**Kick-off: column and boom welding manipulator**

We are a start-up selling simple welding aids to small tank and frame shops. They weld long straight seams by hand, and the bead wanders when the welder shifts stance. We need a light, fixed column and boom manipulator that carries a torch along the seam. We expect to sell 60 a year. The first five should be with users within four months, and a machine may cost us at most €5,000 to build.

**Work**
- Carry 15 kg at the boom's tip at full reach.
- Reach at least 1.8 m from the column's centre, with at least 1.3 m of powered travel.
- Set the tip anywhere from 300 to 1,050 mm above the floor, at 10 mm/s or faster.
- Weld at any steady speed from 3 to 15 mm/s.
- Once levelled, keep the tip within 1 mm of a straight line along the seam.
- Users clamp on their own torch brackets, which need 150 mm of plain boom at the tip.
- Give the welding power source a two-wire start contact.

**Site**
- Indoors, among spatter and grinding dust.
- Concrete floor with M16 anchors. The base may cover 900 x 900 mm.
- No higher than 1,700 mm, because a jib crane passes above.
- No heavier than 300 kg, the limit of the users' stackers.
- Supply is 380 V, three-phase, 50 Hz, from a 16 A socket. The rated load is 500 W.

**Safety**
- Both axes hold their place when power fails.
- If a wearing part of the lift gives way, the boom may drop no more than 10 mm.
- Where the moving carriage nears the head or the base, leave the finger and toe gaps of ISO 13854 (25 and 50 mm).

The designer's answer:

**What the reach does to everything else**

1. **Load case.** I allow a 44 kg boom and 2.05 m of reach. At full reach the boom's centre of mass lies 0.74 m out, so the moment is 432 N x 0.74 m + 150 N x 2.05 m = 627 N m. This moment, not the 15 kg, sizes the guides, carriage and column.

2. **One boom, not a telescope.** A telescope is shorter when drawn in, but it needs a second set of guides and adds their play at the torch. A single boom runs 1,500 mm, its tip going from 550 to 2,050 mm. The price is a tail that reaches 2.0 m behind the column's centre when the boom is in.

3. **Column size.** I compare the tip drop that column bending alone causes, with the carriage at the top.
   - 120 mm square, 4 mm wall: 1.7 mm.
   - 200 mm square, 4 mm wall: 627,000 x 1,141 / (210,000 x 20.1 million) x 2,050 = 0.35 mm.
   - 300 mm square, 4 mm wall: 0.1 mm, but for that gain of 0.25 mm the tube weighs 17 kg more and the carriage grows 100 mm wider.

   The 200 mm tube wins. It stands on a gusseted foot, bolted to a 780 mm square plate with 18 mm anchor holes. The gussets beside the rails stand 78 mm from the column's middle: at 56 mm the guide blocks would pass them at 6 mm, too near for a finger.

**Lifting without a falling boom**

4. **Screw, not chain and counterweight.** Balancing the carriage (52 kg) and boom (44 kg) would add 96 kg and take the machine to about 369 kg. A Tr30x6 screw has a lead angle of 4 degrees and locks itself; the motor's brake backs it up. The screw hangs from two taper roller bearings at the head, so the boom's weight keeps it in tension and its lower end needs no bearing.

5. **Lift drive.** The moving mass of 111 kg needs 1.1 kN. A 250 W, 1,400 rpm motor gives 1.7 N m. Through a 10:1 worm reducer at 80% and a screw at 35%, that is 13.6 x 2π x 0.35 / 0.006 = 5.0 kN; I rate it at 4.8 kN. Speed is 140 rpm x 6 mm = 14 mm/s.

6. **Motor lying flat.** The brake motor is 458 mm long. Stood on the head it would reach 1,867 mm before any gearbox is added. With a worm reducer it lies flat, and the machine is 1,525 mm high.

7. **Second nut.** The carriage rests on the flange of a bronze nut. An unloaded nut follows 4 mm below and catches the carriage if the first thread strips. A pin on it rises as the working nut wears, which shows when to renew it, at 1.5 mm.

**Guides that take 627 N m**

8. **Round rails, for the price.** Preloaded profile rails would want a machined seat along 2.4 m of boom. Supported round shafts with open ball bushings go straight on cold-formed tube. Only the column gets milled seats, because welding pulls it.

9. **Lift guides.** 30 mm shafts stand on opposite faces of the column, so the boom's moment pushes straight into one and pulls on the other. With blocks 180 mm apart, each opposed pair takes 627 / 0.18 = 3.5 kN. Counting the pulled block at 0.6, a pair bears 1.6 x 5.49 = 8.8 kN, a factor of 2.5. Shims make both blocks carry.

10. **Boom guides.** 16 mm shafts lie above and below a 100 x 80 x 4 mm tube, with blocks 530 mm apart. The front pair takes 627 / 0.53 + 290 = 1.5 kN against 3.8 kN, again 2.5. The rails end 170 mm short of the tip and leave plain boom for the torch bracket. Four glued 3 mm polycarbonate strips close round it as a sleeve, 156 mm long and 106 x 86 mm outside, because welding current could otherwise pass through the guides.

11. **Carriage.** A welded steel carriage would need its seats machined after welding. I screw and pin 12 mm aluminium plates round three sides of the column and brace them with four corner webs. Two bent steel shelves, tied by ribs, hold the boom blocks.

**Steady travel through spatter**

12. **Rack, not screw or friction wheel.** A friction wheel slips on dirt, and a horizontal screw long enough for 1,500 mm of travel sags between its bearings. A rack with its teeth facing down sheds spatter. It is module 1.5 with a 20-tooth pinion.

13. **Boom drive.** A 90 W motor through a self-locking 100:1 worm reducer gives 0.61 x 100 x 0.4 / 0.015 = 1.6 kN, far more than the friction of the ball guides. At 50 Hz the boom runs 22 mm/s, and a small inverter sets the speed. There is no encoder, which saves money.

**Ends of travel**

14. Each end has a roller switch and a ramped striker. The first contact stops that direction. The second opens about 2.6 mm later and drops the main contactor, so a stuck contactor can't drive on. The boom's buffers meet their stops 5 mm past the switching point. On the lift so small a gap would trap fingers, so its buffers are still 35 mm from the lower stop and 37 mm from the head plate when it switches off. The lower buffer hangs on a 50 mm spacer; without it, the shoulder screw under the second nut would sink 12 mm past the top of the stop, only 9 mm beside it.

**Cables**

15. The control box hangs on the column. One twelve-core cable loops from it to the carriage. At the top buffer it needs 502 mm of height difference plus a 350 mm half circle, 852 mm in all; I fit 880 mm. The lift motor has its own fixed lead. A panel socket carries the weld start contact.

**Making 60 a year**

None of our own parts needs a mould or casting pattern; at this volume tooling would eat the budget and the four months.
- Column and boom: sawn tube and laser-cut S235, welded and painted. The rail seats start 6 mm thick and are milled to 3 mm after welding.
- Carriage: laser-cut 6061, with seating edges milled; block carriers milled.
- Shelves, guard and box: laser-cut and bent steel.
- Nuts, sleeve, bearing housing and its cap: turned.
- Nut bracket, end stops and strikers: milled from steel stock.
- Floor, head and drive plates: laser-cut S235, with the registers milled. Shims: laser-cut stainless steel.
- Rack: milled. Pinion: hobbed, with induction-hardened teeth.
- Bought: rails and blocks, rolled screw with machined ends, reducers, motors, bearings, switches and switchgear, polycarbonate strips cut to size, guard rail.

**Assembly and service**

1. Weld, mill, tap and paint the column; bolt it to the floor plate and fit the rails.
2. Build the carriage on the bench, with nuts, switches and boom drive.
3. Lower it down the rails onto the lower stop, then shim and pin the block carriers.
4. Wind the screw through both nuts; fit head plate and bearings.
5. Centre and pin the head plate with the carriage at the top, then tighten the lift nut.
6. Fit sleeve, reducer and motor.
7. Glue the sleeve's strips round the boom's end. Set the boom on the lower shelf, shim the rack's mesh from the front, then close the upper shelf.
8. Hang and wire the box.

The lift nut is greased from above through an angled nipple.

**Check against the brief**

- 15 kg at full reach: to be tested with 125% of the load. The guides have a factor of 2.5 by the sums above, which leave out the boom's 335 mm sideways offset from the column. The screw carries the weight 205 mm from the boom's middle, so a further 582 N x 0.205 m = 119 N m on the lift guides must be worked in before release. The block ratings must be confirmed with the supplier.
- Reach and travel: met, 2,050 and 1,500 mm.
- Tip height: met, 275 to 1,165 mm. Lift speed: met, 14 mm/s.
- Weld speed 3 to 15 mm/s: to be tested. 3 mm/s means running the motor at about 7 Hz.
- Straight within 1 mm: to be tested. I estimate 5 mm of tip drop at full reach, and 0.7 mm of error once the machine is levelled to rise 3.5 mm in 1,000. That leaves out the boom tube's own bow: the 0.15% that EN 10219 allows would add up to 1.3 mm over the stroke. The tube must be straightened or its rails shimmed true, to a limit still to be worked out.
- Plain boom: met, 156 mm with its insulating sleeve. Start contact: met.
- Spatter and dust: to be tested. The rack faces down and the blocks have wipers, but the screw and shafts are open.
- Anchors and base: met, 780 mm square. Height: met, 1,525 mm.
- Mass: estimated at 240 kg. A part-by-part sum gives about 273 kg; both are under 300 kg, but the screw brake and load switch asked for below come on top. To be weighed.
- 380 V supply: met only from a socket with a neutral, which the inverter needs; whether the users' sockets have one is still to be asked. 500 W: to be measured; the motors deliver 340 W together, to which their losses and the controls' draw must be added.
- Holding without power: to be tested under load. The screw and the boom reducer lock themselves, and the lift also has its brake.
- Drop under 10 mm: missed for the worm wheel; met for the nut, at most 4.5 mm. The screw itself has no double; its thinnest loaded section, the M20x1 locknut thread, sees about 4 MPa. If the worm wheel strips, the brake is lost and only the screw's own friction holds the boom.
- ISO 13854: missed at the lower stop, which a corner web passes at 20 mm instead of 25 mm; met under the head and over the foot. At the switches 59 mm is left under the head plate and 87 mm over the foot bolts. The bearing housing hangs 12 mm below the head plate, which leaves 47 mm over the carriage plate's upper edge. The buffers are at least 35 mm from their stops, and the lower guide blocks pass the rear gussets at 27 mm. Only if both contacts of a switch fail does the carriage run on to its buffers, and then just 10 mm is left under the housing.
- €5,000: not costed; parts and labour must be priced before release. Round rails, stock drives, laser-cut plate and a fixed-speed lift serve it.
- First five in four months: open until suppliers confirm delivery.

Weak spots: the lift has no force limiter, so driving the boom onto the work can damage the guides. It runs only while its button is held. A torch bracket that reaches over the bare cap at the tip bypasses the sleeve, and welding current could then pass through the guides. The boom's own buffers still come within 5 mm of the carriage's ribs and can trap a finger there. One lower corner web passes the lower stop on the column at 20 mm, where a finger needs 25 mm.

The tail could crush someone against a wall with 2.4 kN, the 150% of the drive's rated force that the inverter allows. A guard rail, shipped apart from the machine and bolted to the floor, therefore closes off both sides and the end of its path. The rail's end stands 2.55 m behind the column's centre, which leaves more than 500 mm for a body behind the tail. This costs floor space. The rail isn't in the model; it must stand before the boom first runs.

Three changes aren't in the model that follows yet, and all hold up its release:

1. Worm wheel: put a friction brake that drags all the time on the screw itself, within the 175 mm of height still free below 1,700 mm; it must hold more than the load's 1,100 x 0.006 / 2π = 1.05 N m. Test the drop with the reducer uncoupled.
2. Lift force: a load switch at the nut must stop the lift when the boom meets the work or a person; its setting has to be worked out.
3. Gaps and insulation: cut the corner web back until it clears the lower stop by 25 mm, move the boom's end stops out to leave 25 mm at its buffers, and cover the bare cap with an insulator.

design.py (build123d, millimetres) builds the pieces and their assembly, and ends with product, the parts list, where each made piece names the folder of its shop programs. Its other words: bodies: what moves as one, the first standing still; joins: how the copies of a body hold; joints: a tree, each at 0 in the pose drawn; couples: gears, screws, belts and cables; followers: pushed along until they touch; cables: drawn only; order: each copy with the way it comes from, and how far; show: about six seconds of the product at work; carries: the load of its use; yearly: how many are made in a year; spec: the ratings, loads, sizes and flows of such a product; drives: what moves each axis; tools: tool points with their payload; unit: two parts of one bought reducer or screw; tolerances: datums, sizes and fits that matter, by piece. Part 1 of 4:

FILE: design.py
"""Column and boom welding manipulator: a screw lift on a fixed column, and a rack-driven boom. The tip points to -y."""
import math
from typing import NamedTuple

from build123d import *


X, Y, Z = Vector(1, 0, 0), Vector(0, 1, 0), Vector(0, 0, 1)
BOTH = (-1, 1)
STANDING = (Align.CENTER, Align.CENTER, Align.MIN)
CUT = Mode.SUBTRACT
PITCH = {4: 0.7, 5: 0.8, 6: 1, 8: 1.25, 10: 1.5, 12: 1.75}
TAP_DRILL = {4: 3.3, 5: 4.2, 6: 5, 8: 6.8, 10: 8.5, 12: 10.2}
CLEAR = {4: 4.5, 5: 5.5, 6: 6.6, 8: 9, 10: 11, 12: 14}
COUNTERBORE = {4: (8, 4.5), 6: (11, 6.5), 8: (15.5, 5), 10: (18, 6)}
DRILL_POINT, LEAD_IN = 140, 0.5
PIN_D, PIN_L, CORNER_PIN_L, PIN_ROOM = 6, 24, 40, 2  # spring pins ISO 8752, drilled and reamed through both pieces once they are aligned

# Base and column
FLOOR_W, FLOOR_T, FLOOR_X, PLATE_R = 780, 12, -75, 5
FLOOR_WINDOW = (300, 376, 20)  # the foot seats on its rim
ANCHOR_D, ANCHOR_SPAN = 18, 700  # for the site's M16 anchors
FOOT_W, FOOT_L, FOOT_T, FOOT_HOLE = 400, 480, 12, 180  # middle hole
FOOT_BOLTS = (336, 410)
COLUMN_W, COLUMN_R, COLUMN_L = 200, 12, 1350
COLUMN_WALL, RAIL_SEAT_T, RAIL_SEAT_STOCK = 4, 3, 3  # the stock takes up the tube's bow and the pull of the welds
FACE = COLUMN_W / 2
COLUMN_Z = FLOOR_T + FOOT_T
COLUMN_TOP = COLUMN_Z + COLUMN_L
GUSSET_L, GUSSET_H, GUSSET_T, GUSSET_TOE, GUSSET_TOP, GUSSET_AT = 95, 110, 10, 30, 14, 56
SIDE_GUSSET_AT = 78  # leaves room for a finger beside the guide blocks
CAP_T, CAP_GAP, CAP_HOLE, CAP_SCREWS = 12, 0.3, 170, 140
HEAD_L, HEAD_T = 335, 15
HEAD_TOP = COLUMN_TOP + HEAD_T


class Guide(NamedTuple):
    """Catalogue sizes of a supported round rail and its open block; heights count from the rail's seat."""
    shaft: float
    centre: float
    foot: float
    foot_t: float
    neck: float
    gauge: float
    screw: int
    top: float
    width: float
    length: float
    height: float
    flange: float
    bush: float
    pattern: tuple
    thread: int


# At full reach the boom (44 kg at 0.74 m) and 15 kg at 2.05 m give 627 N m. Shims set each pair of opposed blocks so that both carry;
# the one that is pulled toward its open side counts with 0.6 of its rating.
# Lift: 627 / 0.18 = 3.5 kN on a pair that bears 1.6 x 5.49 kN. Boom: 627 / 0.53 + 290 N = 1.5 kN on 1.6 x 2.35 kN. Static safety 2.5 for both.
TBR30 = Guide(30, 36.5, 75, 12, 12, 60, 6, 70, 91, 140, 48, 15, 45, (75, 110), 8)
TBR16 = Guide(16, 22, 50, 6, 8, 37, 5, 40, 62, 85, 26, 10, 28, (50, 60), 5)
BUSH_PLAY = 0.04

# Lift
LIFT_DOWN, LIFT_UP = 305, 585
LIFT_RAIL_Z, LIFT_RAIL_L, LIFT_RAIL_FIRST, LIFT_RAIL_PITCH, RAIL_SCREWS = 80, 1290, 115, 255, 5
SCREW_X, SCREW_D, SCREW_LEAD, SCREW_CORE, SCREW_TURNS, SCREW_STUB = -130, 30, 6, 23, 187, 25  # Tr30x6
JOURNAL_D, COLLAR_D, THREAD_TOP, NUT_OVER = 20, 25, -8, 1
TAPER_D, TAPER_W, CONE_W, CUP_W, BEARING_SHIM = 47, 15.25, 14, 12, (37, 47, 0.5)  # bearing 30204 and its shim
CONE_BACK = TAPER_W - CONE_W
LOCKNUT_D, LOCKNUT_H = 32, 8  # M20x1
DRIVE_D, KEY_W, KEY_L, KEY_DEPTH = 18, 6, 40, 3.5  # ends of screw and pinion shaft, with a DIN 6885 key
DRIVE_PLAY = 0.03
HOUSING_D, HOUSING_H, HOUSING_FLANGE, HOUSING_FLANGE_T, HOUSING_PCD = 112, 20, 150, 10, 130
SPIGOT_D, SPIGOT_L, SPIGOT_PLAY, SEAT_Z, RELIEF_D = 56, 27, 0.08, -23.5, 38
SEAT_TOP = SEAT_Z + 2 * TAPER_W
BEARING_CAP_D, BEARING_CAP_T, BEARING_CAP_NOSE, BEARING_CAP_PCD = 78, 5, 1.5, 66
RECESS_Z = SEAT_TOP + BEARING_SHIM[2] + BEARING_CAP_NOSE
NUT_D, NUT_L, NUT_FLANGE, NUT_FLANGE_T, NUT_FLATS, NUT_PCD = 44, 48, 76, 12, 52, 62
NUT_SINK = 32  # 120 degree lead-in at both ends of the thread
SAFETY_L, SAFETY_GAP = 35, 4  # the carriage drops by this gap if the lift nut strips
NUT_TIMING = 15  # degrees within which each nut's thread is timed to its flange's holes, which sets that gap
SHOULDER_D, SHOULDER_L, SHOULDER_THREAD = 8, 40, 11  # shoulder screw ISO 7379, M6, on which the safety nut slides and hangs
WEAR_PIN_L = 100  # driven flush with the nut bracket's top; it rises as the lift nut wears, which is renewed at 1.5
NUT_FLOAT, DRIVER_HOLE = 1, 11  # play in which the lift nut finds the screw, and the way to its screws through the safety nut
BRACKET_W, BRACKET_H, BRACKET_BACK, BRACKET_SCREWS = 126, 48, 27, (90, 32)
GREASE_Z = 28  # the grease way over the lift nut's flange
NIPPLE_ANGLE, NIPPLE_KNEE, NIPPLE_NECK, NIPPLE_THREAD, NIPPLE_HEX, NIPPLE_BODY = 45, 7.5, 13, 5.5, 9, 10  # grease nipple DIN 71412 B


class Output(NamedTuple):
    """A reducer's hollow shaft: bore H8, outside and length; its DIN 6885 key (width, height, depth in the shaft), bearings and DIN 3760 seals."""
    bore: float
    hub: float
    length: float
    key: tuple
    bearing: tuple
    seal: tuple


class Reducer(NamedTuple):
    """A hollow-shaft worm reducer: output along z, worm along x at y = -centres, motor at +x."""
    ratio: int
    centres: float
    worm: float
    half: float
    far: float
    thick: float
    reach: float
    spigot: float
    pcd: float
    thread: int
    pilot: float
    motor_pcd: float
    bore: float
    output: Output


LIFT_OUTPUT = Output(25, 45, 112, (8, 7, 4), (45, 75, 16), (45, 65, 8))
BOOM_OUTPUT = Output(DRIVE_D, 30, 78, (KEY_W, KEY_W, KEY_DEPTH), (30, 55, 13), (30, 47, 7))
LIFT_GEAR = Reducer(10, 63, 30, 72, 102, 103, 109, 80, 95, 8, 70, 85, 14, LIFT_OUTPUT)
BOOM_GEAR = Reducer(100, 40, 20, 50, 71.5, 71, 70, 60, 75, 6, 83, 104, 11, BOOM_OUTPUT)  # NMRV040, motor face 90 square
GEAR_SPIGOT_H, GEAR_FLANGE_T = 2.5, 10
WORM_BEARING = (25, 47, 12)  # 6005
INPUT_SEAL, SEAL_LIP, SEAL_PRESS = (25, 35, 7), 2, 0.3  # DIN 3760 A
SLEEVE_L, SLEEVE_BORE_L, SLEEVE_KEYS = LIFT_OUTPUT.length + 1, 56, (26, 86)  # takes the screw's end up to the reducer's bore
MOTOR_BEARING, MOTOR_SHAFT_L = (15, 35, 11), 28  # 6202
LIFT_GEAR_Z = HEAD_TOP + HOUSING_H + LIFT_GEAR.thick / 2
SLEEVE_Z = LIFT_GEAR_Z - LIFT_OUTPUT.length / 2
MOTOR_W, MOTOR_BEVEL, MOTOR_FLANGE, MOTOR_NECK, MOTOR_NOSE, MOTOR_L = 120, 22, 105, 30, 82, 342
COWL_W, COWL_L, BRAKE_COVER_L = 128, 64, 52
TERMINAL_BOX = ((108, 288), 58, 96)  # along the motor, out from it, high
SMALL_MOTOR_W, SMALL_MOTOR_L = 90, 150

# Carriage
CARRIAGE_Z, CARRIAGE_W, CARRIAGE_H, CARRIAGE_T = 580, 470, 300, 12
CARRIAGE_X = -170
AIR_WINDOW, AIR_WINDOW_Y = (130, 110, 15), -125  # behind the boom motor
INNER_X = CARRIAGE_X + CARRIAGE_T
SWITCH_REACH = 115  # from the plate that carries a switch to the face that carries its striker
SIDE_Y = FACE + SWITCH_REACH
SIDE_SCREWS, CORNER_PIN_SPAN = [65 * k for k in range(-2, 3)], 80
LIFT_BLOCK_SPAN, WEB_SPAN = 180, 220
CARRIER_FLANGE, CARRIER_W, CARRIER_PAD, CARRIER_SCREWS = 12, 48, 75, (24, 44)
CARRIER_SHIM_T, SHIM_TAB = 2, (10, 16)
CARRIER_L, CARRIER_H = LIFT_BLOCK_SPAN + TBR30.length, SWITCH_REACH - RAIL_SEAT_T - TBR30.top - CARRIER_SHIM_T
WEB_OUTLINE = [(0, 0), (132, 0), (132, 24), (108, 24), (24, 140), (0, 140)]  # along the side plate and along the front
WEB_T, WEB_SIDE_SCREWS, WEB_FRONT_SCREWS = 15, (25, 118), (25, 125)
BRACKET_Z = 118  # middle of the nut bracket over the middle of the carriage
NUT_Z = CARRIAGE_Z + BRACKET_Z - BRACKET_H / 2 - NUT_FLANGE_T
NUT_PHASE = (HEAD_TOP + SEAT_Z + THREAD_TOP - NUT_Z) % SCREW_LEAD
SAFETY_PHASE = (NUT_PHASE + SAFETY_GAP + SAFETY_L) % SCREW_LEAD
SHELF_L, SHELF_W, SHELF_T, SHELF_H, SHELF_R = 620, 202, 8, 45, 10
SHELF_BOLT_H, SHELF_BOLT_PITCH = 31, 170
RIB_Y, RIB_W, RIB_T, RIB_SCREWS = SIDE_Y + CARRIAGE_T / 2, 93, 12, (-122, -35)
HORN_L, HORN_H, HORN_KNEE, SHIM_T = 38, 30, 14, 1
BUSHING_D = 12

# Boom
BOOM_IN, BOOM_OUT = 1250, 250
BOOM_W, BOOM_H, BOOM_R, BOOM_L, BOOM_TIP = 100, 80, 8, 2560, -1800
BOOM_WALL, VENT_D = 4, 4
BOOM_CAP_T, BOOM_CAP_BEVEL = 6, 2
INSULATOR_T, INSULATOR_L, INSULATOR_Y = 3, 156, BOOM_TIP + 88  # clear of the cap's weld and of the rails
BOOM_FACE = CARRIAGE_X - SWITCH_REACH
BOOM_X = BOOM_FACE - BOOM_W / 2
BOOM_START = BOOM_TIP + BOOM_CAP_T
BOOM_RAIL_Y, BOOM_RAIL_L, BOOM_RAIL_FIRST, BOOM_RAIL_PITCH = -1630, 2380, 245, 480
BOOM_BLOCK_SPAN = 530
SHELF_GAP = BOOM_H + 2 * (TBR16.top + SHIM_T)
MODULE, PINION_TEETH, PRESSURE_ANGLE, BACKLASH = 1.5, 20, 20, 0.15
PINION_R = MODULE * PINION_TEETH / 2
PINION_Y, PINION_Z, PINION_W, PINION_COLLAR = 30, -20, 17, (24, 10)
PINION_SHANK = BOOM_OUTPUT.length - 1
RACK_W, RACK_H, RACK_AHEAD, RACK_BEHIND = 15, 20, 274, 61  # teeth ahead of and behind the pinion
RACK_PITCH = math.pi * MODULE
RACK_Z, RACK_HOLE_H = PINION_Z + PINION_R, 10
RACK_SCREWS, RACK_PINS, RACK_PIN = [-1235 + 210 * k for k in range(8)], (-1130, 130), (6, 20)
DRIVE_PLATE_T, DRIVE_PINS = 12, [(0, -42), (0, 85)]
DRIVE_OUTLINE = [(75, -52), (75, -15), (48, -15), (48, 97)]  # one half
DRIVE_SCREWS = [(s * u, v) for u, v in ((62, -35), (30, 83)) for s in BOTH]
END_WASHER = (34, 6)
GUARD_T, GUARD_W, GUARD_LOW, GUARD_HIGH, GUARD_DEPTH = 1.5, 84, -42, 8, 28

# Limit switches, strikers and stops
SWITCH_BODY, SWITCH_BACK, SWITCH_SPAN, SWITCH_HOLES = (40, 16, 49), 34, 44, (25, 73)
ROLLER_D, ROLLER_AT, PLUNGER_D, PLUNGER_TRAVEL = 12, 103, 10, 4.8  # its contacts open at 1.8 and 3.3, and a striker presses it 4
ANGLE_T, ANGLE_L, ANGLE_FOOT, ANGLE_LEG, ANGLE_SCREWS = 3, 88, 32, 82, (60, 29)
LIFT_SWITCH_X, BOOM_SWITCH_Y, BOOM_SWITCH_Z = -68, 168, 23
STRIKER_L, STRIKER_W, STRIKER_H, STRIKER_RAMP, STRIKER_ANGLE, STRIKER_SCREWS = 60, 14, 10, 5, 30, 22
STRIKER_FLAT = STRIKER_L / 2 - STRIKER_RAMP / math.tan(math.radians(STRIKER_ANGLE))
OVERRUN, LIFT_OVERRUN = 5, 35  # from the end of travel to the buffer; the lift leaves room for a finger
STOP_L, STOP_W, STOP_H, STOP_BASE, STOP_POST, STOP_SCREWS = 60, 25, 45, 14, 16, (25, 50)
BUFFER_D, BUFFER_H, BUFFER_AT, HEAD_BUFFER_H = 20, 10, 33, 30
BUFFER_SPACER = 50  # hangs the lower buffer below the safety nut
LUG_W, LUG_L, LUG_T, LUG_TOE, LUG_Y = 22, 150, 15, 6, 52  # the carriage stands on it until its screw is in
JUNCTION_X, JUNCTION_Z, JUNCTION = -95, -20, (110, 140, 55)
MOTOR_LEAD_X, MOTOR_LEAD_Z, SWITCH_LEAD_X = -115, -70, (-100, -130)

# Control box
BOX_X, BOX_Z, BOX_W, BOX_H, BOX_D = 135, 917, 540, 450, 390
BOX_T, BOX_R, BOX_LIP, SEAM = 1.2, 1.5, 25, 0.3
LUG_HOLE_D, LUG_HOLE_EDGE, LUG_HOLE_ENDS = 6, 16, (27, 57)
ARM_L, ARM_H, ARM_T, ARM_HEEL, ARM_Y, ARM_SCREW, ARM_GAP = 140, 16, 15, 30, 85, 19, 1
DOOR_W, DOOR_H, DOOR_DEPTH, DOOR_GAP = 520, 430, 13, 1
HINGE_D, HINGE_L, HINGE_SPAN, LOCK_Y, PANEL_HOLE = 10, 30, 280, -222, 22.5
HINGE_LEAF, HINGE_SCREWS, CLINCH_HOLE = 2, (18, 16), 5.4
PANEL_W, PANEL_H, PANEL_T, PANEL_SCREWS, STANDOFF_H = 460, 360, 2, (430, 330), 15
DIN_L, DIN_H, DIN_SCREWS, DIN_ROWS = 400, 7.5, 380, (113, -15, -130)  # EN 60715 top-hat rail 35
GLAND_D = 20
ELBOW_NECK, ELBOW_R, ELBOW_NOSE = 6, 30, 25
ROOF_GLAND = (-150, 165)  # across the box, and from its back
SUPPLY_GLAND, LOOP_GLAND, PENDANT_SOCKET, WELD_SOCKET = (-150, 265), (150, 52), (228, 135), (228, 185)
DOOR_DEVICES = {"Isolator": (-110, 110), "Power lamp": (-20, 110), "Reset button": (50, 110), "Emergency stop": (130, 110)}
DOOR_STUD, BOX_STUD = (200, -60), (248, -100)
DOOR_PEG_D, DOOR_PEG_L, DOOR_PEG_GAP = 8, 25, 2  # under the roof's lip: the shut door can't be lifted off
DOOR_PEG = (200, BOX_H / 2 - BOX_LIP - DOOR_PEG_GAP - DOOR_PEG_D / 2)
PENDANT, PENDANT_X = (70, 260, 55), 255


def at(origin, up=Z, along=None):
    """A place: the piece's z goes to up, and its x to along."""
    return Plane(origin=origin, x_dir=along or (Y if abs(up.X) > 0.5 else X), z_dir=up).location


def corners(w, h):
    return [(i * w / 2, j * h / 2) for i in BOTH for j in BOTH]


def border(w, h):
    """The corners of a rectangle and the middles of its sides."""
    return [(i * w / 2, j * h / 2) for i in (-1, 0, 1) for j in (-1, 0, 1) if i or j]


def circle(pcd, angles=(45, 135, 225, 315)):
    return [(pcd / 2 * math.cos(math.radians(a)), pcd / 2 * math.sin(math.radians(a))) for a in angles]


def level(spots, z):
    return [(x, y, z) for x, y in spots]


class Holes(NamedTuple):
    """Like holes: their mouths, the way in, size and depth. kind: plain, stopped (plain and blind), reamed, tapped (through), blind (tapped) or sunk (counterbored)."""
    spots: list
    way: Vector
    d: float
    depth: float
    kind: str = "plain"
    sink: tuple = ()

    @property
    def counterbore(self):
        return self.sink or COUNTERBORE[self.d]

    @property
    def drilled(self):
        return self.depth + 3 * PITCH[self.d] if self.kind == "blind" else self.depth


def slab(xs, ys, zs, mode=Mode.ADD):
    with Locations(tuple(sum(pair) / 2 for pair in (xs, ys, zs))):
        Box(*(abs(b - a) for a, b in (xs, ys, zs)), mode=mode)


def span(size, middle=0):
    return middle - size / 2, middle + size / 2


def rod(d, length, spots=((0, 0, 0),), way=Z, mode=Mode.ADD):
    with Locations([at(spot, way) for spot in spots]):
        Cylinder(d / 2, length, align=STANDING, mode=mode)


def disc(d, z0, z1, mode=Mode.ADD):
    rod(d, z1 - z0, [(0, 0, z0)], mode=mode)


def drill(*groups):
    """Cuts groups of holes in the part that is being built."""
    for holes in groups:
        rod(CLEAR[holes.d] if holes.kind == "sunk" else holes.d, holes.depth, holes.spots, holes.way, CUT)
        if holes.kind == "sunk":
            rod(*holes.counterbore, holes.spots, holes.way, CUT)
        if holes.kind in ("blind", "stopped"):
            core = TAP_DRILL[holes.d] if holes.kind == "blind" else holes.d
            rod(core, holes.drilled, holes.spots, holes.way, CUT)
            with Locations([at(Vector(spot) + holes.way * holes.drilled, holes.way) for spot in holes.spots]):
                Cone(core / 2, 0, core / 2 / math.tan(math.radians(DRILL_POINT / 2)), align=STANDING, mode=CUT)


def outline(points, plane=Plane.XY):
    """A sketch of straight sides that faces the way its plane does."""
    turn = sum(a[0] * b[1] - b[0] * a[1] for a, b in zip(points, [*points[1:], points[0]]))
    with BuildSketch(plane) as sketch:
        Polygon(*(points if turn > 0 else points[::-1]), align=None)
    return sketch.sketch


def turned(points, mode=Mode.ADD):
    """Revolves a profile of (diameter, z) about z."""
    revolve(outline([(d / 2, z) for d, z in points], Plane.XZ), Axis.Z, mode=mode)


def folded(outside, inside, t, r, plane):
    """The section of a bent sheet, from the sharp corners of its outer and its inner face."""
    with BuildSketch(plane) as sketch:
        add(outline([*outside, *inside[::-1]]))
        for side, radius in ((inside, r), (outside, r + t)):
            fillet([v for v in sketch.vertices() if any(math.dist((v.X, v.Y), p) < 0.01 for p in side[1:-1])], radius)
    return sketch.sketch


def flange(edge, out, length, height, t, r):
    """Adds a flange that is folded up from a sheet on z = 0. edge: the middle of its outer face; out: the way that this faces."""
    plane = Plane(origin=edge, x_dir=out, z_dir=out.cross(Z))
    root = -(r + t + 1)
    extrude(folded([(root, 0), (0, 0), (0, height)], [(root, t), (-t, t), (-t, height)], t, r, plane), length / 2, both=True)


def key_outline(output, z, side=X):
    """A parallel key on the floor of its seat, in that side of the shaft for that output."""
    wide, _, deep = output.key
    with BuildSketch(Plane(origin=side * (output.bore / 2 - deep) + Z * z, x_dir=Z, z_dir=side)) as sketch:
        SlotOverall(KEY_L, wide)
    return sketch.sketch


def key_seat(z, output=BOOM_OUTPUT, side=X):
    extrude(key_outline(output, z, side), 2 * output.key[1], mode=CUT)


def rail_holes(guide, first, pitch):
    """Screw places of a rail: across it, and from its start."""
    return [(s * guide.gauge / 2, first + k * pitch) for k in range(RAIL_SCREWS) for s in BOTH]


# Where strikers and stops lie, from the strokes: (place, its side of the carriage)
TRIP = SWITCH_SPAN / 2 + OVERRUN + STRIKER_FLAT
LIFT_ENDS, BOOM_ENDS = ((-1, LIFT_DOWN), (1, LIFT_UP)), ((-1, BOOM_IN), (1, BOOM_OUT))
LIFT_STRIKERS = [CARRIAGE_Z + s * (stroke + TRIP) for s, stroke in LIFT_ENDS]
BOOM_STRIKERS = [BOOM_SWITCH_Y + s * (stroke + TRIP) for s, stroke in BOOM_ENDS]
LOWER_STOP_Z = CARRIAGE_Z + BRACKET_Z - BRACKET_H / 2 - BUFFER_SPACER - BUFFER_H - LIFT_DOWN - LIFT_OVERRUN
BOOM_STOPS = [(s * (stroke + RIB_Y + RIB_T / 2 + OVERRUN + BUFFER_H), s) for s, stroke in BOOM_ENDS]
LIFT_RAIL_HOLES = rail_holes(TBR30, LIFT_RAIL_FIRST, LIFT_RAIL_PITCH)
BOOM_RAIL_HOLES = rail_holes(TBR16, BOOM_RAIL_FIRST, BOOM_RAIL_PITCH)
GEAR_SCREWS = circle(LIFT_GEAR.pcd, (90, 135, 225, 270))  # four of the reducer's eight, all in front of the column
NUT_SCREWS, NUT_FOLLOWER, NUT_WEAR_PIN = (circle(NUT_PCD, angles) for angles in ((60, 120, 240, 300), (90,), (270,)))
JUNCTION_SCREWS = [(JUNCTION_X - 40, JUNCTION_Z - 20), (JUNCTION_X + 38, JUNCTION_Z - 55)]
JUNCTION_EARTH = (JUNCTION_X - 40, JUNCTION_Z - 42)
JUNCTION_LEADS = [(MOTOR_LEAD_X, MOTOR_LEAD_Z), *((x, BOOM_SWITCH_Z) for x in SWITCH_LEAD_X), *((LIFT_SWITCH_X, z) for z in span(SWITCH_SPAN))]


# ---- Base, column and head ----

FLOOR_TAPS = Holes([(x - FLOOR_X, y, FLOOR_T) for x, y in border(*FOOT_BOLTS)], -Z, 12, FLOOR_T, "tapped")


def make_floor_plate():
    with BuildPart() as part:
        with BuildSketch():
            RectangleRounded(FLOOR_W, FLOOR_W, PLATE_R)
            with Locations((-FLOOR_X, 0)):
                RectangleRounded(*FLOOR_WINDOW, mode=CUT)
            with Locations(border(ANCHOR_SPAN, ANCHOR_SPAN)):
                Circle(ANCHOR_D / 2, mode=CUT)
        extrude(amount=FLOOR_T)
        drill(FLOOR_TAPS)
    return part.part


def make_foot_flange():
    with BuildPart() as part:
        with BuildSketch():
            RectangleRounded(FOOT_W, FOOT_L, PLATE_R)
            RectangleRounded(FOOT_HOLE, FOOT_HOLE, COLUMN_R, mode=CUT)
            with Locations(border(*FOOT_BOLTS)):
                Circle(CLEAR[12] / 2, mode=CUT)
        extrude(amount=FOOT_T)
    return part.part


def make_gusset():
    snipe = 8  # clears the column's weld
    with BuildPart() as part:
        extrude(outline([(snipe, 0), (GUSSET_L, 0), (GUSSET_L, GUSSET_TOE), (GUSSET_TOP, GUSSET_H), (0, GUSSET_H), (0, snipe)]), GUSSET_T)
    return part.part


COLUMN_TAPS = [
    *(Holes([(x, s * FACE, LIFT_RAIL_Z + z - COLUMN_Z) for x, z in LIFT_RAIL_HOLES], Y * -s, TBR30.screw, COLUMN_WALL, "tapped") for s in BOTH),
    Holes([(LIFT_SWITCH_X, FACE, z - COLUMN_Z) for middle in LIFT_STRIKERS for z in span(STRIKER_SCREWS, middle)], -Y, 4, COLUMN_WALL, "tapped")]


def make_column_tube():
    with BuildPart() as part:
        with BuildSketch():
            RectangleRounded(COLUMN_W, COLUMN_W, COLUMN_R)
            offset(amount=-COLUMN_WALL, mode=CUT)
        extrude(amount=COLUMN_L)
        drill(*COLUMN_TAPS)
    return part.part


RAIL_SEAT_TAPS = Holes([(along, across, RAIL_SEAT_T) for across, along in LIFT_RAIL_HOLES], -Z, TBR30.screw, RAIL_SEAT_T, "tapped")


def make_rail_seat():
    """Milled on the welded column, the second with the column lying on the first: parallel within 0.1, and 206 +-2 over both. Tapped through the wall."""
    with BuildPart() as part:
        slab((0, LIFT_RAIL_L), span(TBR30.foot), (0, RAIL_SEAT_T))
        drill(RAIL_SEAT_TAPS)
    return part.part


def make_lower_stop():
    with BuildPart() as part:
        extrude(outline([(0, 0), (LUG_W, 0), (LUG_W, -LUG_W), (LUG_TOE, -LUG_L), (0, -LUG_L)]), LUG_T)
    return part.part


CAP_TAPS = Holes(level(corners(CAP_SCREWS, CAP_SCREWS), CAP_T), -Z, 10, CAP_T, "tapped")
CAP_PINS = Holes([(s * 48, s * 84, CAP_T) for s in BOTH], -Z, PIN_D, CAP_T, "reamed")


def make_column_cap():
    side = COLUMN_W - 2 * COLUMN_WALL - CAP_GAP
    with BuildPart() as part:
        with BuildSketch():
            RectangleRounded(side, side, COLUMN_R - COLUMN_WALL)
            Circle(CAP_HOLE / 2, mode=CUT)
        extrude(amount=CAP_T)
        drill(CAP_TAPS, CAP_PINS)
    return part.part


HEAD_SCREW_HOLES = Holes([(x - SCREW_X, y, HEAD_T) for x, y in corners(CAP_SCREWS, CAP_SCREWS)], -Z, 10, HEAD_T, "sunk")
HEAD_GEAR_HOLES = Holes(level(GEAR_SCREWS, 0), Z, 8, HEAD_T, "sunk", (14, 8))  # no head stands out over the carriage
HEAD_PINS = Holes([(x - SCREW_X, y, HEAD_T) for x, y, _ in CAP_PINS.spots], -Z, PIN_D, HEAD_T, "reamed")
HEAD_TAPS = Holes(level(circle(HOUSING_PCD), HEAD_T), -Z, 8, HEAD_T, "tapped")


def make_head_plate():
    """Its origin lies on the screw's axis. It is centred on the screw with the carriage at the top, then pinned."""
    with BuildPart() as part:
        with BuildSketch():
            with Locations((FACE - SCREW_X - HEAD_L / 2, 0)):
                RectangleRounded(HEAD_L, COLUMN_W, PLATE_R)
            Circle(SPIGOT_D / 2, mode=CUT)
        extrude(amount=HEAD_T)
        chamfer(part.faces().sort_by(Axis.Z)[-1].inner_wires()[0].edges(), LEAD_IN)
        drill(HEAD_SCREW_HOLES, HEAD_GEAR_HOLES, HEAD_TAPS, HEAD_PINS)
    return part.part


ARM_TAP = Holes([(BOX_X - FACE, -ARM_SCREW, ARM_T / 2)], -X, 8, 20, "blind")


def make_box_arm():
    heel = BOX_X - FACE
    with BuildPart() as part:
        extrude(outline([(0, -ARM_HEEL), (heel, -ARM_HEEL), (heel, 0), (ARM_L, 0), (ARM_L, ARM_H), (0, ARM_H)]), ARM_T)
        drill(ARM_TAP)
    return part.part


def make_box_lug():
    with BuildPart() as part:
        slab((0, BOX_X - FACE), (-ARM_HEEL, ARM_HEEL - 2 * ARM_SCREW), (0, ARM_T))  # behind the box
        drill(ARM_TAP)
    return part.part


# ---- Lift screw bearings and nuts ----

HOUSING_HOLES = [Holes(level(circle(HOUSING_PCD), HOUSING_FLANGE_T), -Z, CLEAR[8], HOUSING_FLANGE_T),
                 Holes(level(GEAR_SCREWS, HOUSING_H), -Z, CLEAR[8], HOUSING_H),
                 Holes(level(circle(BEARING_CAP_PCD), RECESS_Z), -Z, 5, RECESS_Z, "tapped")]


def make_bearing_housing():
    spigot = SPIGOT_D - SPIGOT_PLAY
    with BuildPart() as part:
        disc(spigot, -SPIGOT_L, 0)
        disc(HOUSING_FLANGE, 0, HOUSING_FLANGE_T)
        disc(HOUSING_D, HOUSING_FLANGE_T, HOUSING_H)
        chamfer(part.edges().group_by(Axis.Z)[0], LEAD_IN)
        disc(LIFT_GEAR.spigot, RECESS_Z, HOUSING_H, CUT)
        chamfer(part.edges().group_by(Axis.Z)[-1], LEAD_IN)
        turned([(0, SEAT_Z), (TAPER_D, SEAT_Z), (TAPER_D, RECESS_Z - LEAD_IN), (TAPER_D + 2 * LEAD_IN, RECESS_Z), (0, RECESS_Z)], CUT)
        disc(RELIEF_D, SEAT_Z - 1, SEAT_Z, CUT)
        disc(COLLAR_D + 1, -SPIGOT_L, SEAT_Z, CUT)  # gap seal round the screw's collar
        drill(*HOUSING_HOLES)
    return part.part


BEARING_CAP_HOLES = Holes(level(circle(BEARING_CAP_PCD), BEARING_CAP_T), -Z, CLEAR[5], BEARING_CAP_T)


def make_bearing_cap():
    with BuildPart() as part:
        disc(BEARING_CAP_D, 0, BEARING_CAP_T)
        disc(TAPER_D - SPIGOT_PLAY, -BEARING_CAP_NOSE, 0)
        chamfer(part.edges().group_by(Axis.Z)[0], LEAD_IN)
        disc(RELIEF_D, -BEARING_CAP_NOSE, BEARING_CAP_T, CUT)
        drill(BEARING_CAP_HOLES)
    return part.part


SLEEVE_BORE = Holes([(0, 0, 0)], Z, DRIVE_D, SLEEVE_BORE_L, "stopped")
SLEEVE_TAP = Holes([(0, 0, SLEEVE_L)], -Z, 6, 12, "blind")


def make_drive_sleeve():
    """Keyed to the screw and to the worm wheel. Its end washer stands 1 over the wheel's hub, and catches the screw if the locknut lets go."""
    with BuildPart() as part:
        disc(LIFT_OUTPUT.bore - DRIVE_PLAY, 0, SLEEVE_L)
        chamfer(part.edges().filter_by(GeomType.CIRCLE), LEAD_IN)
        drill(SLEEVE_BORE, SLEEVE_TAP)
        key_seat(SLEEVE_KEYS[0])  # a window, opposite the hub's keyway: the bore keeps the screw's key in it
        key_seat(SLEEVE_KEYS[1], LIFT_OUTPUT, -X)
    return part.part


def lead_thread(start, count, over=0):
    """One right-hand turn of Tr30x6, repeated. over: what a nut adds to both diameters."""
    d = SCREW_D + over
    root, mouth = ((SCREW_CORE + over) / 2, 0.16 * SCREW_LEAD), (d / 2 + 0.5, 0.34 * SCREW_LEAD)
    section = outline([(root[0], -root[1]), (mouth[0], -mouth[1]), mouth, root], Plane.XZ)
    with BuildPart() as turn:
        Cylinder(d / 2, SCREW_LEAD, align=STANDING)
        groove = sweep(section, Edge.make_helix(SCREW_LEAD, SCREW_LEAD, d / 2), is_frenet=True, mode=Mode.PRIVATE)
        with Locations([Pos(0, 0, k * SCREW_LEAD) * Rot(0, 0, 180) for k in (-1.5, -0.5, 0.5)]):
            add(groove, mode=CUT)
    low, high = turn.faces().filter_by(GeomType.PLANE).sort_by(Axis.Z)
    flanks = turn.faces().filter_by(GeomType.PLANE, reverse=True)
    turns = [Pos(0, 0, start + k * SCREW_LEAD) for k in range(count)]
    return Solid(Shell([turns[0] * low, turns[-1] * high, *(place * face for place in turns for face in flanks)]))


def flanged_nut(length, phase, *holes):
    with BuildPart() as part:
        with BuildSketch():
            Circle(NUT_FLANGE / 2)
            Rectangle(NUT_FLATS, NUT_FLANGE, mode=Mode.INTERSECT)
        extrude(amount=NUT_FLANGE_T)
        disc(NUT_D, NUT_FLANGE_T, length)
        chamfer(part.edges().group_by(Axis.Z)[-1], LEAD_IN)
        drill(*holes)
        with Locations(at((0, 0, 0), Z), at((0, 0, length), -Z)):
            Cone(NUT_SINK / 2, 0, NUT_SINK / 2 * math.tan(math.radians(30)), align=STANDING, mode=CUT)
        add(lead_thread(phase - 2 * SCREW_LEAD, math.ceil(length / SCREW_LEAD) + 3, NUT_OVER), clean=False, mode=CUT)
    return part.part


NUT_HOLES = [Holes(level(NUT_SCREWS, 0), Z, 6 + NUT_FLOAT, NUT_FLANGE_T), Holes(level(NUT_FOLLOWER, 0), Z, 6, NUT_FLANGE_T, "tapped"),
             Holes(level(NUT_WEAR_PIN, 0), Z, CLEAR[8], NUT_FLANGE_T)]
SAFETY_HOLES = [Holes(level(NUT_SCREWS, 0), Z, DRIVER_HOLE, NUT_FLANGE_T), Holes(level(NUT_FOLLOWER, 0), Z, CLEAR[SHOULDER_D], NUT_FLANGE_T),
                Holes(level(NUT_WEAR_PIN, 0), Z, PIN_D, NUT_FLANGE_T)]
NUT_GREASE_HOLE = Holes([(0, NUT_D / 2, NUT_FLANGE_T + GREASE_Z)], -Y, 5, (NUT_D - SCREW_CORE) / 2 + 1)


def make_lift_nut():
    return flanged_nut(NUT_L, NUT_PHASE, *NUT_HOLES, NUT_GREASE_HOLE)


def make_safety_nut():
    return flanged_nut(SAFETY_L, SAFETY_PHASE, *SAFETY_HOLES)


BRACKET_FRONT = INNER_X - SCREW_X
BRACKET_BORE = NUT_D + NUT_FLOAT
BRACKET_WEAR_HOLE = Holes(level(NUT_WEAR_PIN, 0), Z, CLEAR[8], BRACKET_H)
BRACKET_PINS = Holes([(BRACKET_FRONT, y, BRACKET_H / 2) for y in span(BRACKET_SCREWS[0])], X, PIN_D, PIN_L - CARRIAGE_T + PIN_ROOM, "stopped")
BRACKET_NUT_TAPS = Holes(level(NUT_SCREWS, 0), Z, 6, 13, "blind")
BRACKET_PLATE_TAPS = Holes([(BRACKET_FRONT, y, BRACKET_H / 2 + z) for y, z in corners(*BRACKET_SCREWS)], X, 8, 16, "blind")
BUFFER_TAPS = [Holes([(BRACKET_BACK - BUFFER_D / 2, LUG_Y, z)], way, 6, 13, "blind") for z, way in ((0, Z), (BRACKET_H, -Z))]
GREASE_TAP = Holes([(0, BRACKET_W / 2, GREASE_Z)], -Y, 6, 8, "blind")
GREASE_WAY = Holes(GREASE_TAP.spots, -Y, TAP_DRILL[6], (BRACKET_W - BRACKET_BORE) / 2 + 1)


def make_nut_bracket():
    with BuildPart() as part:
        slab((BRACKET_FRONT, BRACKET_BACK), span(BRACKET_W), (0, BRACKET_H))
        disc(BRACKET_BORE, 0, BRACKET_H, CUT)
        chamfer(part.edges().filter_by(GeomType.CIRCLE).sort_by(Axis.Z)[0], LEAD_IN)
        drill(BRACKET_NUT_TAPS, BRACKET_PLATE_TAPS, BRACKET_PINS, BRACKET_WEAR_HOLE, *BUFFER_TAPS, GREASE_WAY, GREASE_TAP)
    return part.part


# ---- Carriage ----

def through_front(spots, d, kind="plain"):
    """Holes of the carriage plate, from their y and their height over its middle. The plate's x runs toward the tip."""
    return Holes([(-y, z, CARRIAGE_T) for y, z in spots], -Z, d, CARRIAGE_T, kind)


PLATE_SIDE_HOLES = through_front([(s * RIB_Y, z) for s in BOTH for z in SIDE_SCREWS], 6, "sunk")
PLATE_WEB_HOLES = through_front([(s * (SIDE_Y - v), z) for s in BOTH for v in WEB_FRONT_SCREWS for z in span(WEB_SPAN)], 6, "sunk")
PLATE_UPPER_HOLES = through_front([(y, BRACKET_Z + BRACKET_SCREWS[1] / 2) for y in span(BRACKET_SCREWS[0])], CLEAR[8])
PLATE_LOWER_HOLES = through_front([(y, BRACKET_Z - BRACKET_SCREWS[1] / 2) for y in span(BRACKET_SCREWS[0])], 8, "sunk")
PLATE_SHELF_TAPS = through_front([(k * SHELF_BOLT_PITCH, s * (SHELF_GAP / 2 + SHELF_BOLT_H)) for s in BOTH for k in (-1, 0, 1)], 10, "tapped")
PLATE_DRIVE_TAPS = through_front([(PINION_Y + u, PINION_Z + v) for u, v in DRIVE_SCREWS], 8, "tapped")
PLATE_SWITCH_TAPS = through_front([(y, BOOM_SWITCH_Z - ANGLE_SCREWS[1]) for y in span(ANGLE_SCREWS[0], BOOM_SWITCH_Y)], 5, "tapped")
PLATE_LEAD_HOLES = through_front([(BOOM_SWITCH_Y, MOTOR_LEAD_Z), *((y, BOOM_SWITCH_Z) for y in span(SWITCH_SPAN, BOOM_SWITCH_Y))], BUSHING_D)
PLATE_CORNER_PINS = through_front(corners(2 * RIB_Y, CORNER_PIN_SPAN), PIN_D, "reamed")  # each pin locates a side plate behind and a shelf rib in front
PLATE_BRACKET_PINS = through_front([(y, BRACKET_Z) for _, y, _ in BRACKET_PINS.spots], PIN_D, "reamed")
PLATE_DRIVE_PINS = through_front([(PINION_Y + u, PINION_Z + v) for u, v in DRIVE_PINS], PIN_D, "reamed")
PLATE_HOLES = [PLATE_SIDE_HOLES, PLATE_WEB_HOLES, PLATE_UPPER_HOLES, PLATE_LOWER_HOLES, PLATE_SHELF_TAPS, PLATE_DRIVE_TAPS, PLATE_SWITCH_TAPS, PLATE_LEAD_HOLES,
               PLATE_CORNER_PINS, PLATE_BRACKET_PINS, PLATE_DRIVE_PINS]


def make_carriage_plate():
    with BuildPart() as part:
        with BuildSketch():
            RectangleRounded(CARRIAGE_W, CARRIAGE_H, 2)
            with Locations((-AIR_WINDOW_Y, 0)):
                RectangleRounded(*AIR_WINDOW, mode=CUT)
        extrude(amount=CARRIAGE_T)
        drill(*PLATE_HOLES)
    return part.part


def through_far_side(spots, d, kind="plain"):
    """Holes of the far side plate, from their x and their height over its middle. The plate's y points down."""
    return Holes([(x, -z, CARRIAGE_T) for x, z in spots], -Z, d, CARRIAGE_T, kind)


SIDE_CARRIER_HOLES = through_far_side([(x, z + middle) for middle in span(WEB_SPAN) for x, z in corners(*CARRIER_SCREWS)], 8, "sunk")
SIDE_EDGE_TAPS = Holes([(INNER_X, z, CARRIAGE_T / 2) for z in SIDE_SCREWS], X, 6, 13, "blind")
CORNER_PIN_DEPTH = (CORNER_PIN_L - CARRIAGE_T) / 2 + PIN_ROOM
SIDE_EDGE_PINS = Holes([(INNER_X, z, CARRIAGE_T / 2) for z in span(CORNER_PIN_SPAN)], X, PIN_D, CORNER_PIN_DEPTH, "stopped")
SIDE_CARRIER_PINS = through_far_side([(0, z) for z in span(WEB_SPAN)], PIN_D, "reamed")
SIDE_WEB_HOLES = through_far_side([(INNER_X + u, z) for u in WEB_SIDE_SCREWS for z in span(WEB_SPAN)], 6, "sunk")
SIDE_EARTH_TAP = through_far_side([JUNCTION_EARTH], 5, "tapped")
SIDE_LEAD_HOLES = through_far_side(JUNCTION_LEADS, BUSHING_D)
SIDE_JUNCTION_TAPS = through_far_side(JUNCTION_SCREWS, 5, "tapped")
FAR_SIDE_HOLES = [SIDE_LEAD_HOLES, SIDE_JUNCTION_TAPS, SIDE_EARTH_TAP,
                  through_far_side([(LIFT_SWITCH_X + ANGLE_SCREWS[1], z) for z in span(ANGLE_SCREWS[0])], 5, "tapped")]


def side_plate(*holes):
    with BuildPart() as part:
        slab((INNER_X, CARRIER_W / 2), span(CARRIAGE_H), (0, CARRIAGE_T))
        drill(SIDE_CARRIER_HOLES, SIDE_CARRIER_PINS, SIDE_WEB_HOLES, SIDE_EDGE_TAPS, SIDE_EDGE_PINS, *holes)
    return part.part


def make_near_side_plate():
    return side_plate()


def make_far_side_plate():
    return side_plate(*FAR_SIDE_HOLES)


WEB_TAPS = [Holes([(u, 0, WEB_T / 2) for u in WEB_SIDE_SCREWS], Y, 6, 13, "blind"), Holes([(0, v, WEB_T / 2) for v in WEB_FRONT_SCREWS], X, 6, 13, "blind")]
WEB_CLAMP_HOLES = Holes(level([(35, 85), (75, 30)], WEB_T), -Z, CLEAR[8], WEB_T)  # hold it on the mill


def make_corner_web():
    """Keeps the side plates from twisting under the boom's moment."""
    with BuildPart() as part:
        extrude(outline(WEB_OUTLINE), WEB_T)
        drill(*WEB_TAPS, WEB_CLAMP_HOLES)
    return part.part


CARRIER_HOLES = Holes([(x, y + middle, CARRIER_FLANGE) for middle in span(LIFT_BLOCK_SPAN) for x, y in corners(*TBR30.pattern)], -Z, CLEAR[8], CARRIER_FLANGE)
CARRIER_TAPS = Holes([(x, y + middle, CARRIER_H) for middle in span(WEB_SPAN) for x, y in corners(*CARRIER_SCREWS)], -Z, 8, 18, "blind")
CARRIER_PINS = Holes([(0, y, CARRIER_H) for y in span(WEB_SPAN)], -Z, PIN_D, PIN_L - CARRIAGE_T + PIN_ROOM, "stopped")


def make_carrier():
    """Holds the two blocks of one rail in line; its pads lie behind the corner webs."""
    with BuildPart() as part:
        Box(TBR30.width, CARRIER_L, CARRIER_FLANGE, align=STANDING)
        with GridLocations(0, WEB_SPAN, 1, 2):
            Box(CARRIER_W, CARRIER_PAD, CARRIER_H, align=STANDING)
        chamfer(part.edges().filter_by(Axis.Y).group_by(Axis.Z)[-1], 2 * LEAD_IN)
        drill(CARRIER_HOLES, CARRIER_TAPS, CARRIER_PINS)
    return part.part


def shim(wide, long, t, slots):
    """slots: (x, y, width), open toward +x, so that the shim is drawn out by its tab with the screws only slackened."""
    with BuildPart() as part:
        with BuildSketch():
            RectangleRounded(wide, long, 2)
            with Locations((-wide / 2, 0)):
                RectangleRounded(2 * SHIM_TAB[0], SHIM_TAB[1], 2)
            for x, y, d in slots:
                with Locations((x + wide / 2, y)):
                    SlotCenterToCenter(wide, d, mode=CUT)
        extrude(amount=t)
    return part.part


def make_carrier_shim():
    """A pack of 0.5 to 3.5, made up within 0.05 to the width measured over the column's rails."""
    across, along = CARRIER_SCREWS
    return shim(CARRIER_W, CARRIER_PAD, CARRIER_SHIM_T, [(0, 0, CLEAR[8]), *((-across / 2, y, CLEAR[8]) for y in span(along))])


SHELF_BLOCK_HOLES = Holes([(BOOM_X - CARRIAGE_X + x, middle + y, SHELF_T) for middle in span(BOOM_BLOCK_SPAN) for x, y in corners(*TBR16.pattern)], -Z, 6, SHELF_T)
SHELF_RIB_HOLES = Holes([(x, s * RIB_Y, SHELF_T) for s in BOTH for x in RIB_SCREWS], -Z, 7, SHELF_T)
SHELF_BOLT_HOLES = Holes([(0, k * SHELF_BOLT_PITCH, SHELF_BOLT_H) for k in (-1, 0, 1)], -X, 12, SHELF_T)


def make_shelf():
    with BuildPart() as part:
        section = folded([(-SHELF_W, 0), (0, 0), (0, SHELF_H)], [(-SHELF_W, SHELF_T), (-SHELF_T, SHELF_T), (-SHELF_T, SHELF_H)], SHELF_T, SHELF_R, Plane.XZ)
        extrude(section, SHELF_L / 2, both=True)
        fillet(part.edges().filter_by(Axis.Z).group_by(Axis.X)[0] + part.edges().filter_by(Axis.X).group_by(Axis.Z)[-1], PLATE_R)
        drill(SHELF_BLOCK_HOLES, SHELF_RIB_HOLES, SHELF_BOLT_HOLES)
    return part.part


RIB_TAPS = [Holes([(s * SHELF_GAP / 2, y, RIB_T / 2) for y in RIB_SCREWS], X * -s, 6, 14, "blind") for s in BOTH]
RIB_PINS = Holes([(x, 0, RIB_T / 2) for x in span(CORNER_PIN_SPAN)], -Y, PIN_D, CORNER_PIN_DEPTH, "stopped")
RIB_CLAMP_HOLES = Holes([(x, -50, RIB_T) for x in span(80)], -Z, CLEAR[8], RIB_T)  # hold it on the mill


def make_shelf_rib():
    """Pinned to the carriage plate, it sets the shelves' height. Its horns reach over and under the boom, to carry them beside the blocks."""
    end, front = SHELF_GAP / 2, -RIB_W
    half = [(end - HORN_H - HORN_KNEE, front), (end - HORN_H, front - HORN_KNEE), (end - HORN_H, front - HORN_L), (end, front - HORN_L), (end, 0)]
    with BuildPart() as part:
        extrude(outline([*half, *((-x, y) for x, y in half[::-1])]), RIB_T)
        drill(*RIB_TAPS, RIB_PINS, RIB_CLAMP_HOLES)
    return part.part


def make_block_shim():
    """A pack of 0.2 to 2, changed from the front with the boom in place. The lower two set the rack's mesh, to 0.15 of play at the boom's end; the upper two fill what is left."""
    across, along = TBR16.pattern
    return shim(TBR16.width, TBR16.length, SHIM_T, [(-across / 2, y, SHELF_BLOCK_HOLES.d) for y in span(along)])


STOP_HOLES = Holes([(u, 0, STOP_BASE) for u in STOP_SCREWS], -Z, CLEAR[5], STOP_BASE)
STOP_TAP = Holes([(0, 0, BUFFER_AT)], X, 6, STOP_POST, "tapped")


def make_end_stop():
    with BuildPart() as part:
        side = outline([(0, 0), (STOP_L, 0), (STOP_L, STOP_BASE), (STOP_POST, STOP_BASE), (STOP_POST, STOP_H), (0, STOP_H)], Plane.XZ)
        extrude(side, STOP_W / 2, both=True)
        drill(STOP_HOLES, STOP_TAP)
    return part.part


STRIKER_HOLES = Holes([(x, 0, STRIKER_H) for x in span(STRIKER_SCREWS)], -Z, 4, STRIKER_H, "sunk")


def make_striker():
    half = [(STRIKER_L / 2, 0), (STRIKER_L / 2, STRIKER_H - STRIKER_RAMP), (STRIKER_FLAT, STRIKER_H)]
    with BuildPart() as part:
        extrude(outline([*half, *((-x, z) for x, z in half[::-1])], Plane.XZ), STRIKER_W / 2, both=True)
        drill(STRIKER_HOLES)
    return part.part


ANGLE_Y = SWITCH_BODY[1] / 2
ANGLE_HOLES = Holes([(x, ANGLE_SCREWS[1], ANGLE_T) for x in span(ANGLE_SCREWS[0])], -Z, CLEAR[5], ANGLE_T)
LEG_HOLES = Holes([(x, ANGLE_Y, SWITCH_HOLES[1]) for middle in span(SWITCH_SPAN) for x in span(SWITCH_HOLES[0], middle)], Y, CLEAR[4], ANGLE_T)
LEG_SLOT = 2  # the rollers are set on the bench, to a gauge from the bracket's foot
NUT_STRIP_W, NUT_STRIP_T = 12, 6
NUT_STRIP_TAPS = Holes([(x, 0, NUT_STRIP_T) for x, _, _ in LEG_HOLES.spots], -Z, 4, NUT_STRIP_T, "tapped")


def make_switch_bracket():
    """Its origin lies midway between its two switches."""
    toe, inner = ANGLE_Y + ANGLE_FOOT, ANGLE_Y + ANGLE_T
    with BuildPart() as part:
        section = folded([(toe, 0), (ANGLE_Y, 0), (ANGLE_Y, ANGLE_LEG)], [(toe, ANGLE_T), (inner, ANGLE_T), (inner, ANGLE_LEG)], ANGLE_T, ANGLE_T, Plane.YZ)
        extrude(section, ANGLE_L / 2, both=True)
        drill(ANGLE_HOLES)
        with BuildSketch(Plane.XZ):
            with Locations([(x, z) for x, _, z in LEG_HOLES.spots]):
                SlotCenterToCenter(LEG_SLOT, LEG_HOLES.d, rotation=90)
        extrude(amount=-inner, mode=CUT)
    return part.part


def make_nut_strip():
    with BuildPart() as part:
        Box(ANGLE_L, NUT_STRIP_W, NUT_STRIP_T, align=STANDING)
        drill(NUT_STRIP_TAPS)
    return part.part


# ---- Boom and its drive ----

DRIVE_HOLES = Holes(level(circle(BOOM_GEAR.pcd), DRIVE_PLATE_T), -Z, BOOM_GEAR.thread, DRIVE_PLATE_T, "sunk")
DRIVE_SEAT_HOLES = [Holes(level(spots, DRIVE_PLATE_T), -Z, d, DRIVE_PLATE_T) for spots, d in ((DRIVE_SCREWS, CLEAR[8]), (DRIVE_PINS, PIN_D))]


def make_drive_plate():
    with BuildPart() as part:
        with BuildSketch() as sketch:
            Polygon(*DRIVE_OUTLINE, *((-u, v) for u, v in DRIVE_OUTLINE[::-1]), align=None)
            fillet(sketch.vertices(), PLATE_R)
            Circle(BOOM_GEAR.spigot / 2, mode=CUT)
        extrude(amount=DRIVE_PLATE_T)
        drill(DRIVE_HOLES, *DRIVE_SEAT_HOLES)
    return part.part

def pinion_section():
    """Involute teeth, the first on +x."""
    angle = math.radians(PRESSURE_ANGLE)
    base, root, tip = PINION_R * math.cos(angle), PINION_R - 1.25 * MODULE, PINION_R + MODULE
    radii = [base + (tip - base) * k / 4 for k in range(5)]

    def flank(r, tooth, side):
        roll = math.acos(min(base / r, 1))
        half = (RACK_PITCH / 2 - BACKLASH) / (2 * PINION_R) + math.tan(angle) - angle - math.tan(roll) + roll
        turn = 2 * math.pi * tooth / PINION_TEETH + side * half
        return r * math.cos(turn), r * math.sin(turn)

    with BuildSketch(Plane.XY.offset(PINION_COLLAR[1])) as sketch:
        with BuildLine():
            for k in range(PINION_TEETH):
                for side in BOTH:
                    Line(flank(root, k, side), flank(base, k, side))
                    Spline([flank(r, k, side) for r in radii])
                ThreePointArc(flank(tip, k, -1), flank(tip, k, 0), flank(tip, k, 1))
                ThreePointArc(flank(root, k, 1), flank(root, k + 0.5, 0), flank(root, k + 1, -1))
        make_face()
    return sketch.sketch


CENTRE_D, PINION_FILLET = 8, 0.8
PINION_TAP = Holes([(0, 0, -PINION_SHANK)], Z, 6, 12, "blind")


def make_pinion_shaft():
    with BuildPart() as part:
        disc(DRIVE_D - DRIVE_PLAY, -PINION_SHANK, 0)
        chamfer(part.edges().group_by(Axis.Z)[0], 2 * LEAD_IN)
        rod(*PINION_COLLAR)
        extrude(pinion_section(), PINION_W, dir=Z)
        fillet(part.edges().filter_by(lambda edge: edge.is_closed).sort_by(Axis.Z)[-1], PINION_FILLET)
        key_seat(-PINION_SHANK / 2)
        drill(PINION_TAP)
        turned([(0, -PINION_SHANK), (CENTRE_D, -PINION_SHANK), (0, CENTRE_D / 2 / math.tan(math.radians(30)) - PINION_SHANK)], CUT)
    return part.part


END_WASHER_SINK = 13.6  # for ISO 10642 M6


def make_end_washer():
    d, t = END_WASHER
    with BuildPart() as part:
        disc(d, 0, t)
        with Locations((0, 0, t)):
            CounterSinkHole(CLEAR[6] / 2, END_WASHER_SINK / 2, counter_sink_angle=90)
    return part.part


GUARD_SCREWS = circle(BOOM_GEAR.pcd, (225, 315))
GUARD_NOTCH = BOOM_GEAR.spigot + 2
GUARD_RELIEF = 2 * GUARD_T + 1


def make_pinion_guard():
    sides, bottom = (GUARD_LOW + GUARD_RELIEF, GUARD_HIGH), GUARD_W - 2 * GUARD_RELIEF
    with BuildPart() as part:
        slab(span(bottom), sides, (0, GUARD_T))
        flange((0, GUARD_LOW, 0), -Y, bottom, GUARD_DEPTH, GUARD_T, GUARD_T)
        for s in BOTH:
            flange((s * GUARD_W / 2, sum(sides) / 2, 0), X * s, sides[1] - sides[0], GUARD_DEPTH, GUARD_T, GUARD_T)
        disc(GUARD_NOTCH, 0, GUARD_T, CUT)
        drill(Holes(level(GUARD_SCREWS, 0), Z, CLEAR[6], GUARD_T))
    return part.part


RACK_HOLES = Holes([(u, RACK_HOLE_H, RACK_W) for u in RACK_SCREWS], -Z, 6, RACK_W)
RACK_PIN_HOLES = Holes([(u, RACK_HOLE_H, RACK_W) for u in RACK_PINS], -Z, RACK_PIN[0], RACK_W, "reamed")
RACK_ENDS = (-(RACK_AHEAD + 0.5) * RACK_PITCH, (RACK_BEHIND + 0.5) * RACK_PITCH)


def make_rack():
    """Its origin lies on the pitch line, in the gap that holds the pinion; the teeth point to -y."""
    slope = math.tan(math.radians(PRESSURE_ANGLE))
    gap = [(RACK_PITCH / 4 - depth * slope, depth) for depth in (1.25 * MODULE, -MODULE)]
    gap = [*((-u, v) for u, v in gap[::-1]), *gap]
    teeth = [(k * RACK_PITCH + u, v) for k in range(-RACK_AHEAD, RACK_BEHIND + 1) for u, v in gap]
    (start, end), back = RACK_ENDS, RACK_H - MODULE
    with BuildPart() as part:
        extrude(outline([(start, back), (start, -MODULE), *teeth, (end, -MODULE), (end, back)]), RACK_W)
        drill(RACK_HOLES, RACK_PIN_HOLES)
    return part.part


def through_boom(spots, d, kind):
    """Holes in the face toward the carriage, from their y as drawn and their height over the boom's middle."""
    return Holes([(BOOM_W / 2, y - BOOM_START, z) for y, z in spots], -X, d, BOOM_WALL, kind)


BOOM_HOLES = [
    *(Holes([(x, BOOM_RAIL_Y + y - BOOM_START, s * BOOM_H / 2) for x, y in BOOM_RAIL_HOLES], Z * -s, TBR16.screw, BOOM_WALL, "tapped") for s in BOTH),
    through_boom([(PINION_Y + u, RACK_Z + RACK_HOLE_H) for u in RACK_SCREWS], 5, "tapped"),
    through_boom([(PINION_Y + u, RACK_Z + RACK_HOLE_H) for u in RACK_PINS], RACK_PIN[0], "reamed"),
    through_boom([(y, BOOM_SWITCH_Z) for middle in BOOM_STRIKERS for y in span(STRIKER_SCREWS, middle)], 4, "tapped"),
    through_boom([(y + s * u, 0) for y, s in BOOM_STOPS for u in STOP_SCREWS], 5, "tapped"),
    through_boom([(BOOM_START + BOOM_L - 30, -20)], VENT_D, "plain")]


def make_boom_tube():
    with BuildPart() as part:
        with BuildSketch(Plane.XZ):
            RectangleRounded(BOOM_W, BOOM_H, BOOM_R)
            offset(amount=-BOOM_WALL, mode=CUT)
        extrude(amount=-BOOM_L)
        drill(*BOOM_HOLES)
    return part.part


def make_boom_cap():
    with BuildPart() as part:
        with BuildSketch():
            RectangleRounded(BOOM_W, BOOM_H, BOOM_R)
        extrude(amount=BOOM_CAP_T)
        chamfer(part.edges().group_by(Axis.Z)[-1], BOOM_CAP_BEVEL)
    return part.part


# ---- Control box: x across, y up, z from the back to the door ----

BOX_SCREWS = corners(2 * ARM_Y, BOX_H + 2 * (ARM_GAP - ARM_SCREW))
SHELL_HOLES = [Holes(level(BOX_SCREWS, 0), Z, 10, BOX_T),
               Holes([(x, y, 0) for end in LUG_HOLE_ENDS for x, y in corners(BOX_W - 2 * LUG_HOLE_EDGE, BOX_H - 2 * end)], Z, LUG_HOLE_D, BOX_T)]
HINGE_HOLES = Holes([(BOX_W / 2, y, BOX_D - HINGE_SCREWS[0]) for top in span(HINGE_SPAN) for y in span(HINGE_SCREWS[1], top - HINGE_L / 2)], -X, CLINCH_HOLE, BOX_T)


def make_box_shell():
    def path(inset):
        half = [(BOX_W / 2 - inset, inset), (BOX_W / 2 - inset, BOX_D - inset), (BOX_W / 2 - BOX_LIP, BOX_D - inset)]
        return [*((-x, z) for x, z in half[::-1]), *half]

    with BuildPart() as part:
        extrude(folded(path(0), path(BOX_T), BOX_T, BOX_R, Plane.XZ), BOX_H / 2, both=True)
        drill(*SHELL_HOLES, HINGE_HOLES)
    return part.part


END_W, END_LIP_L = BOX_W - 2 * BOX_T - SEAM, BOX_W - 2 * BOX_LIP - SEAM
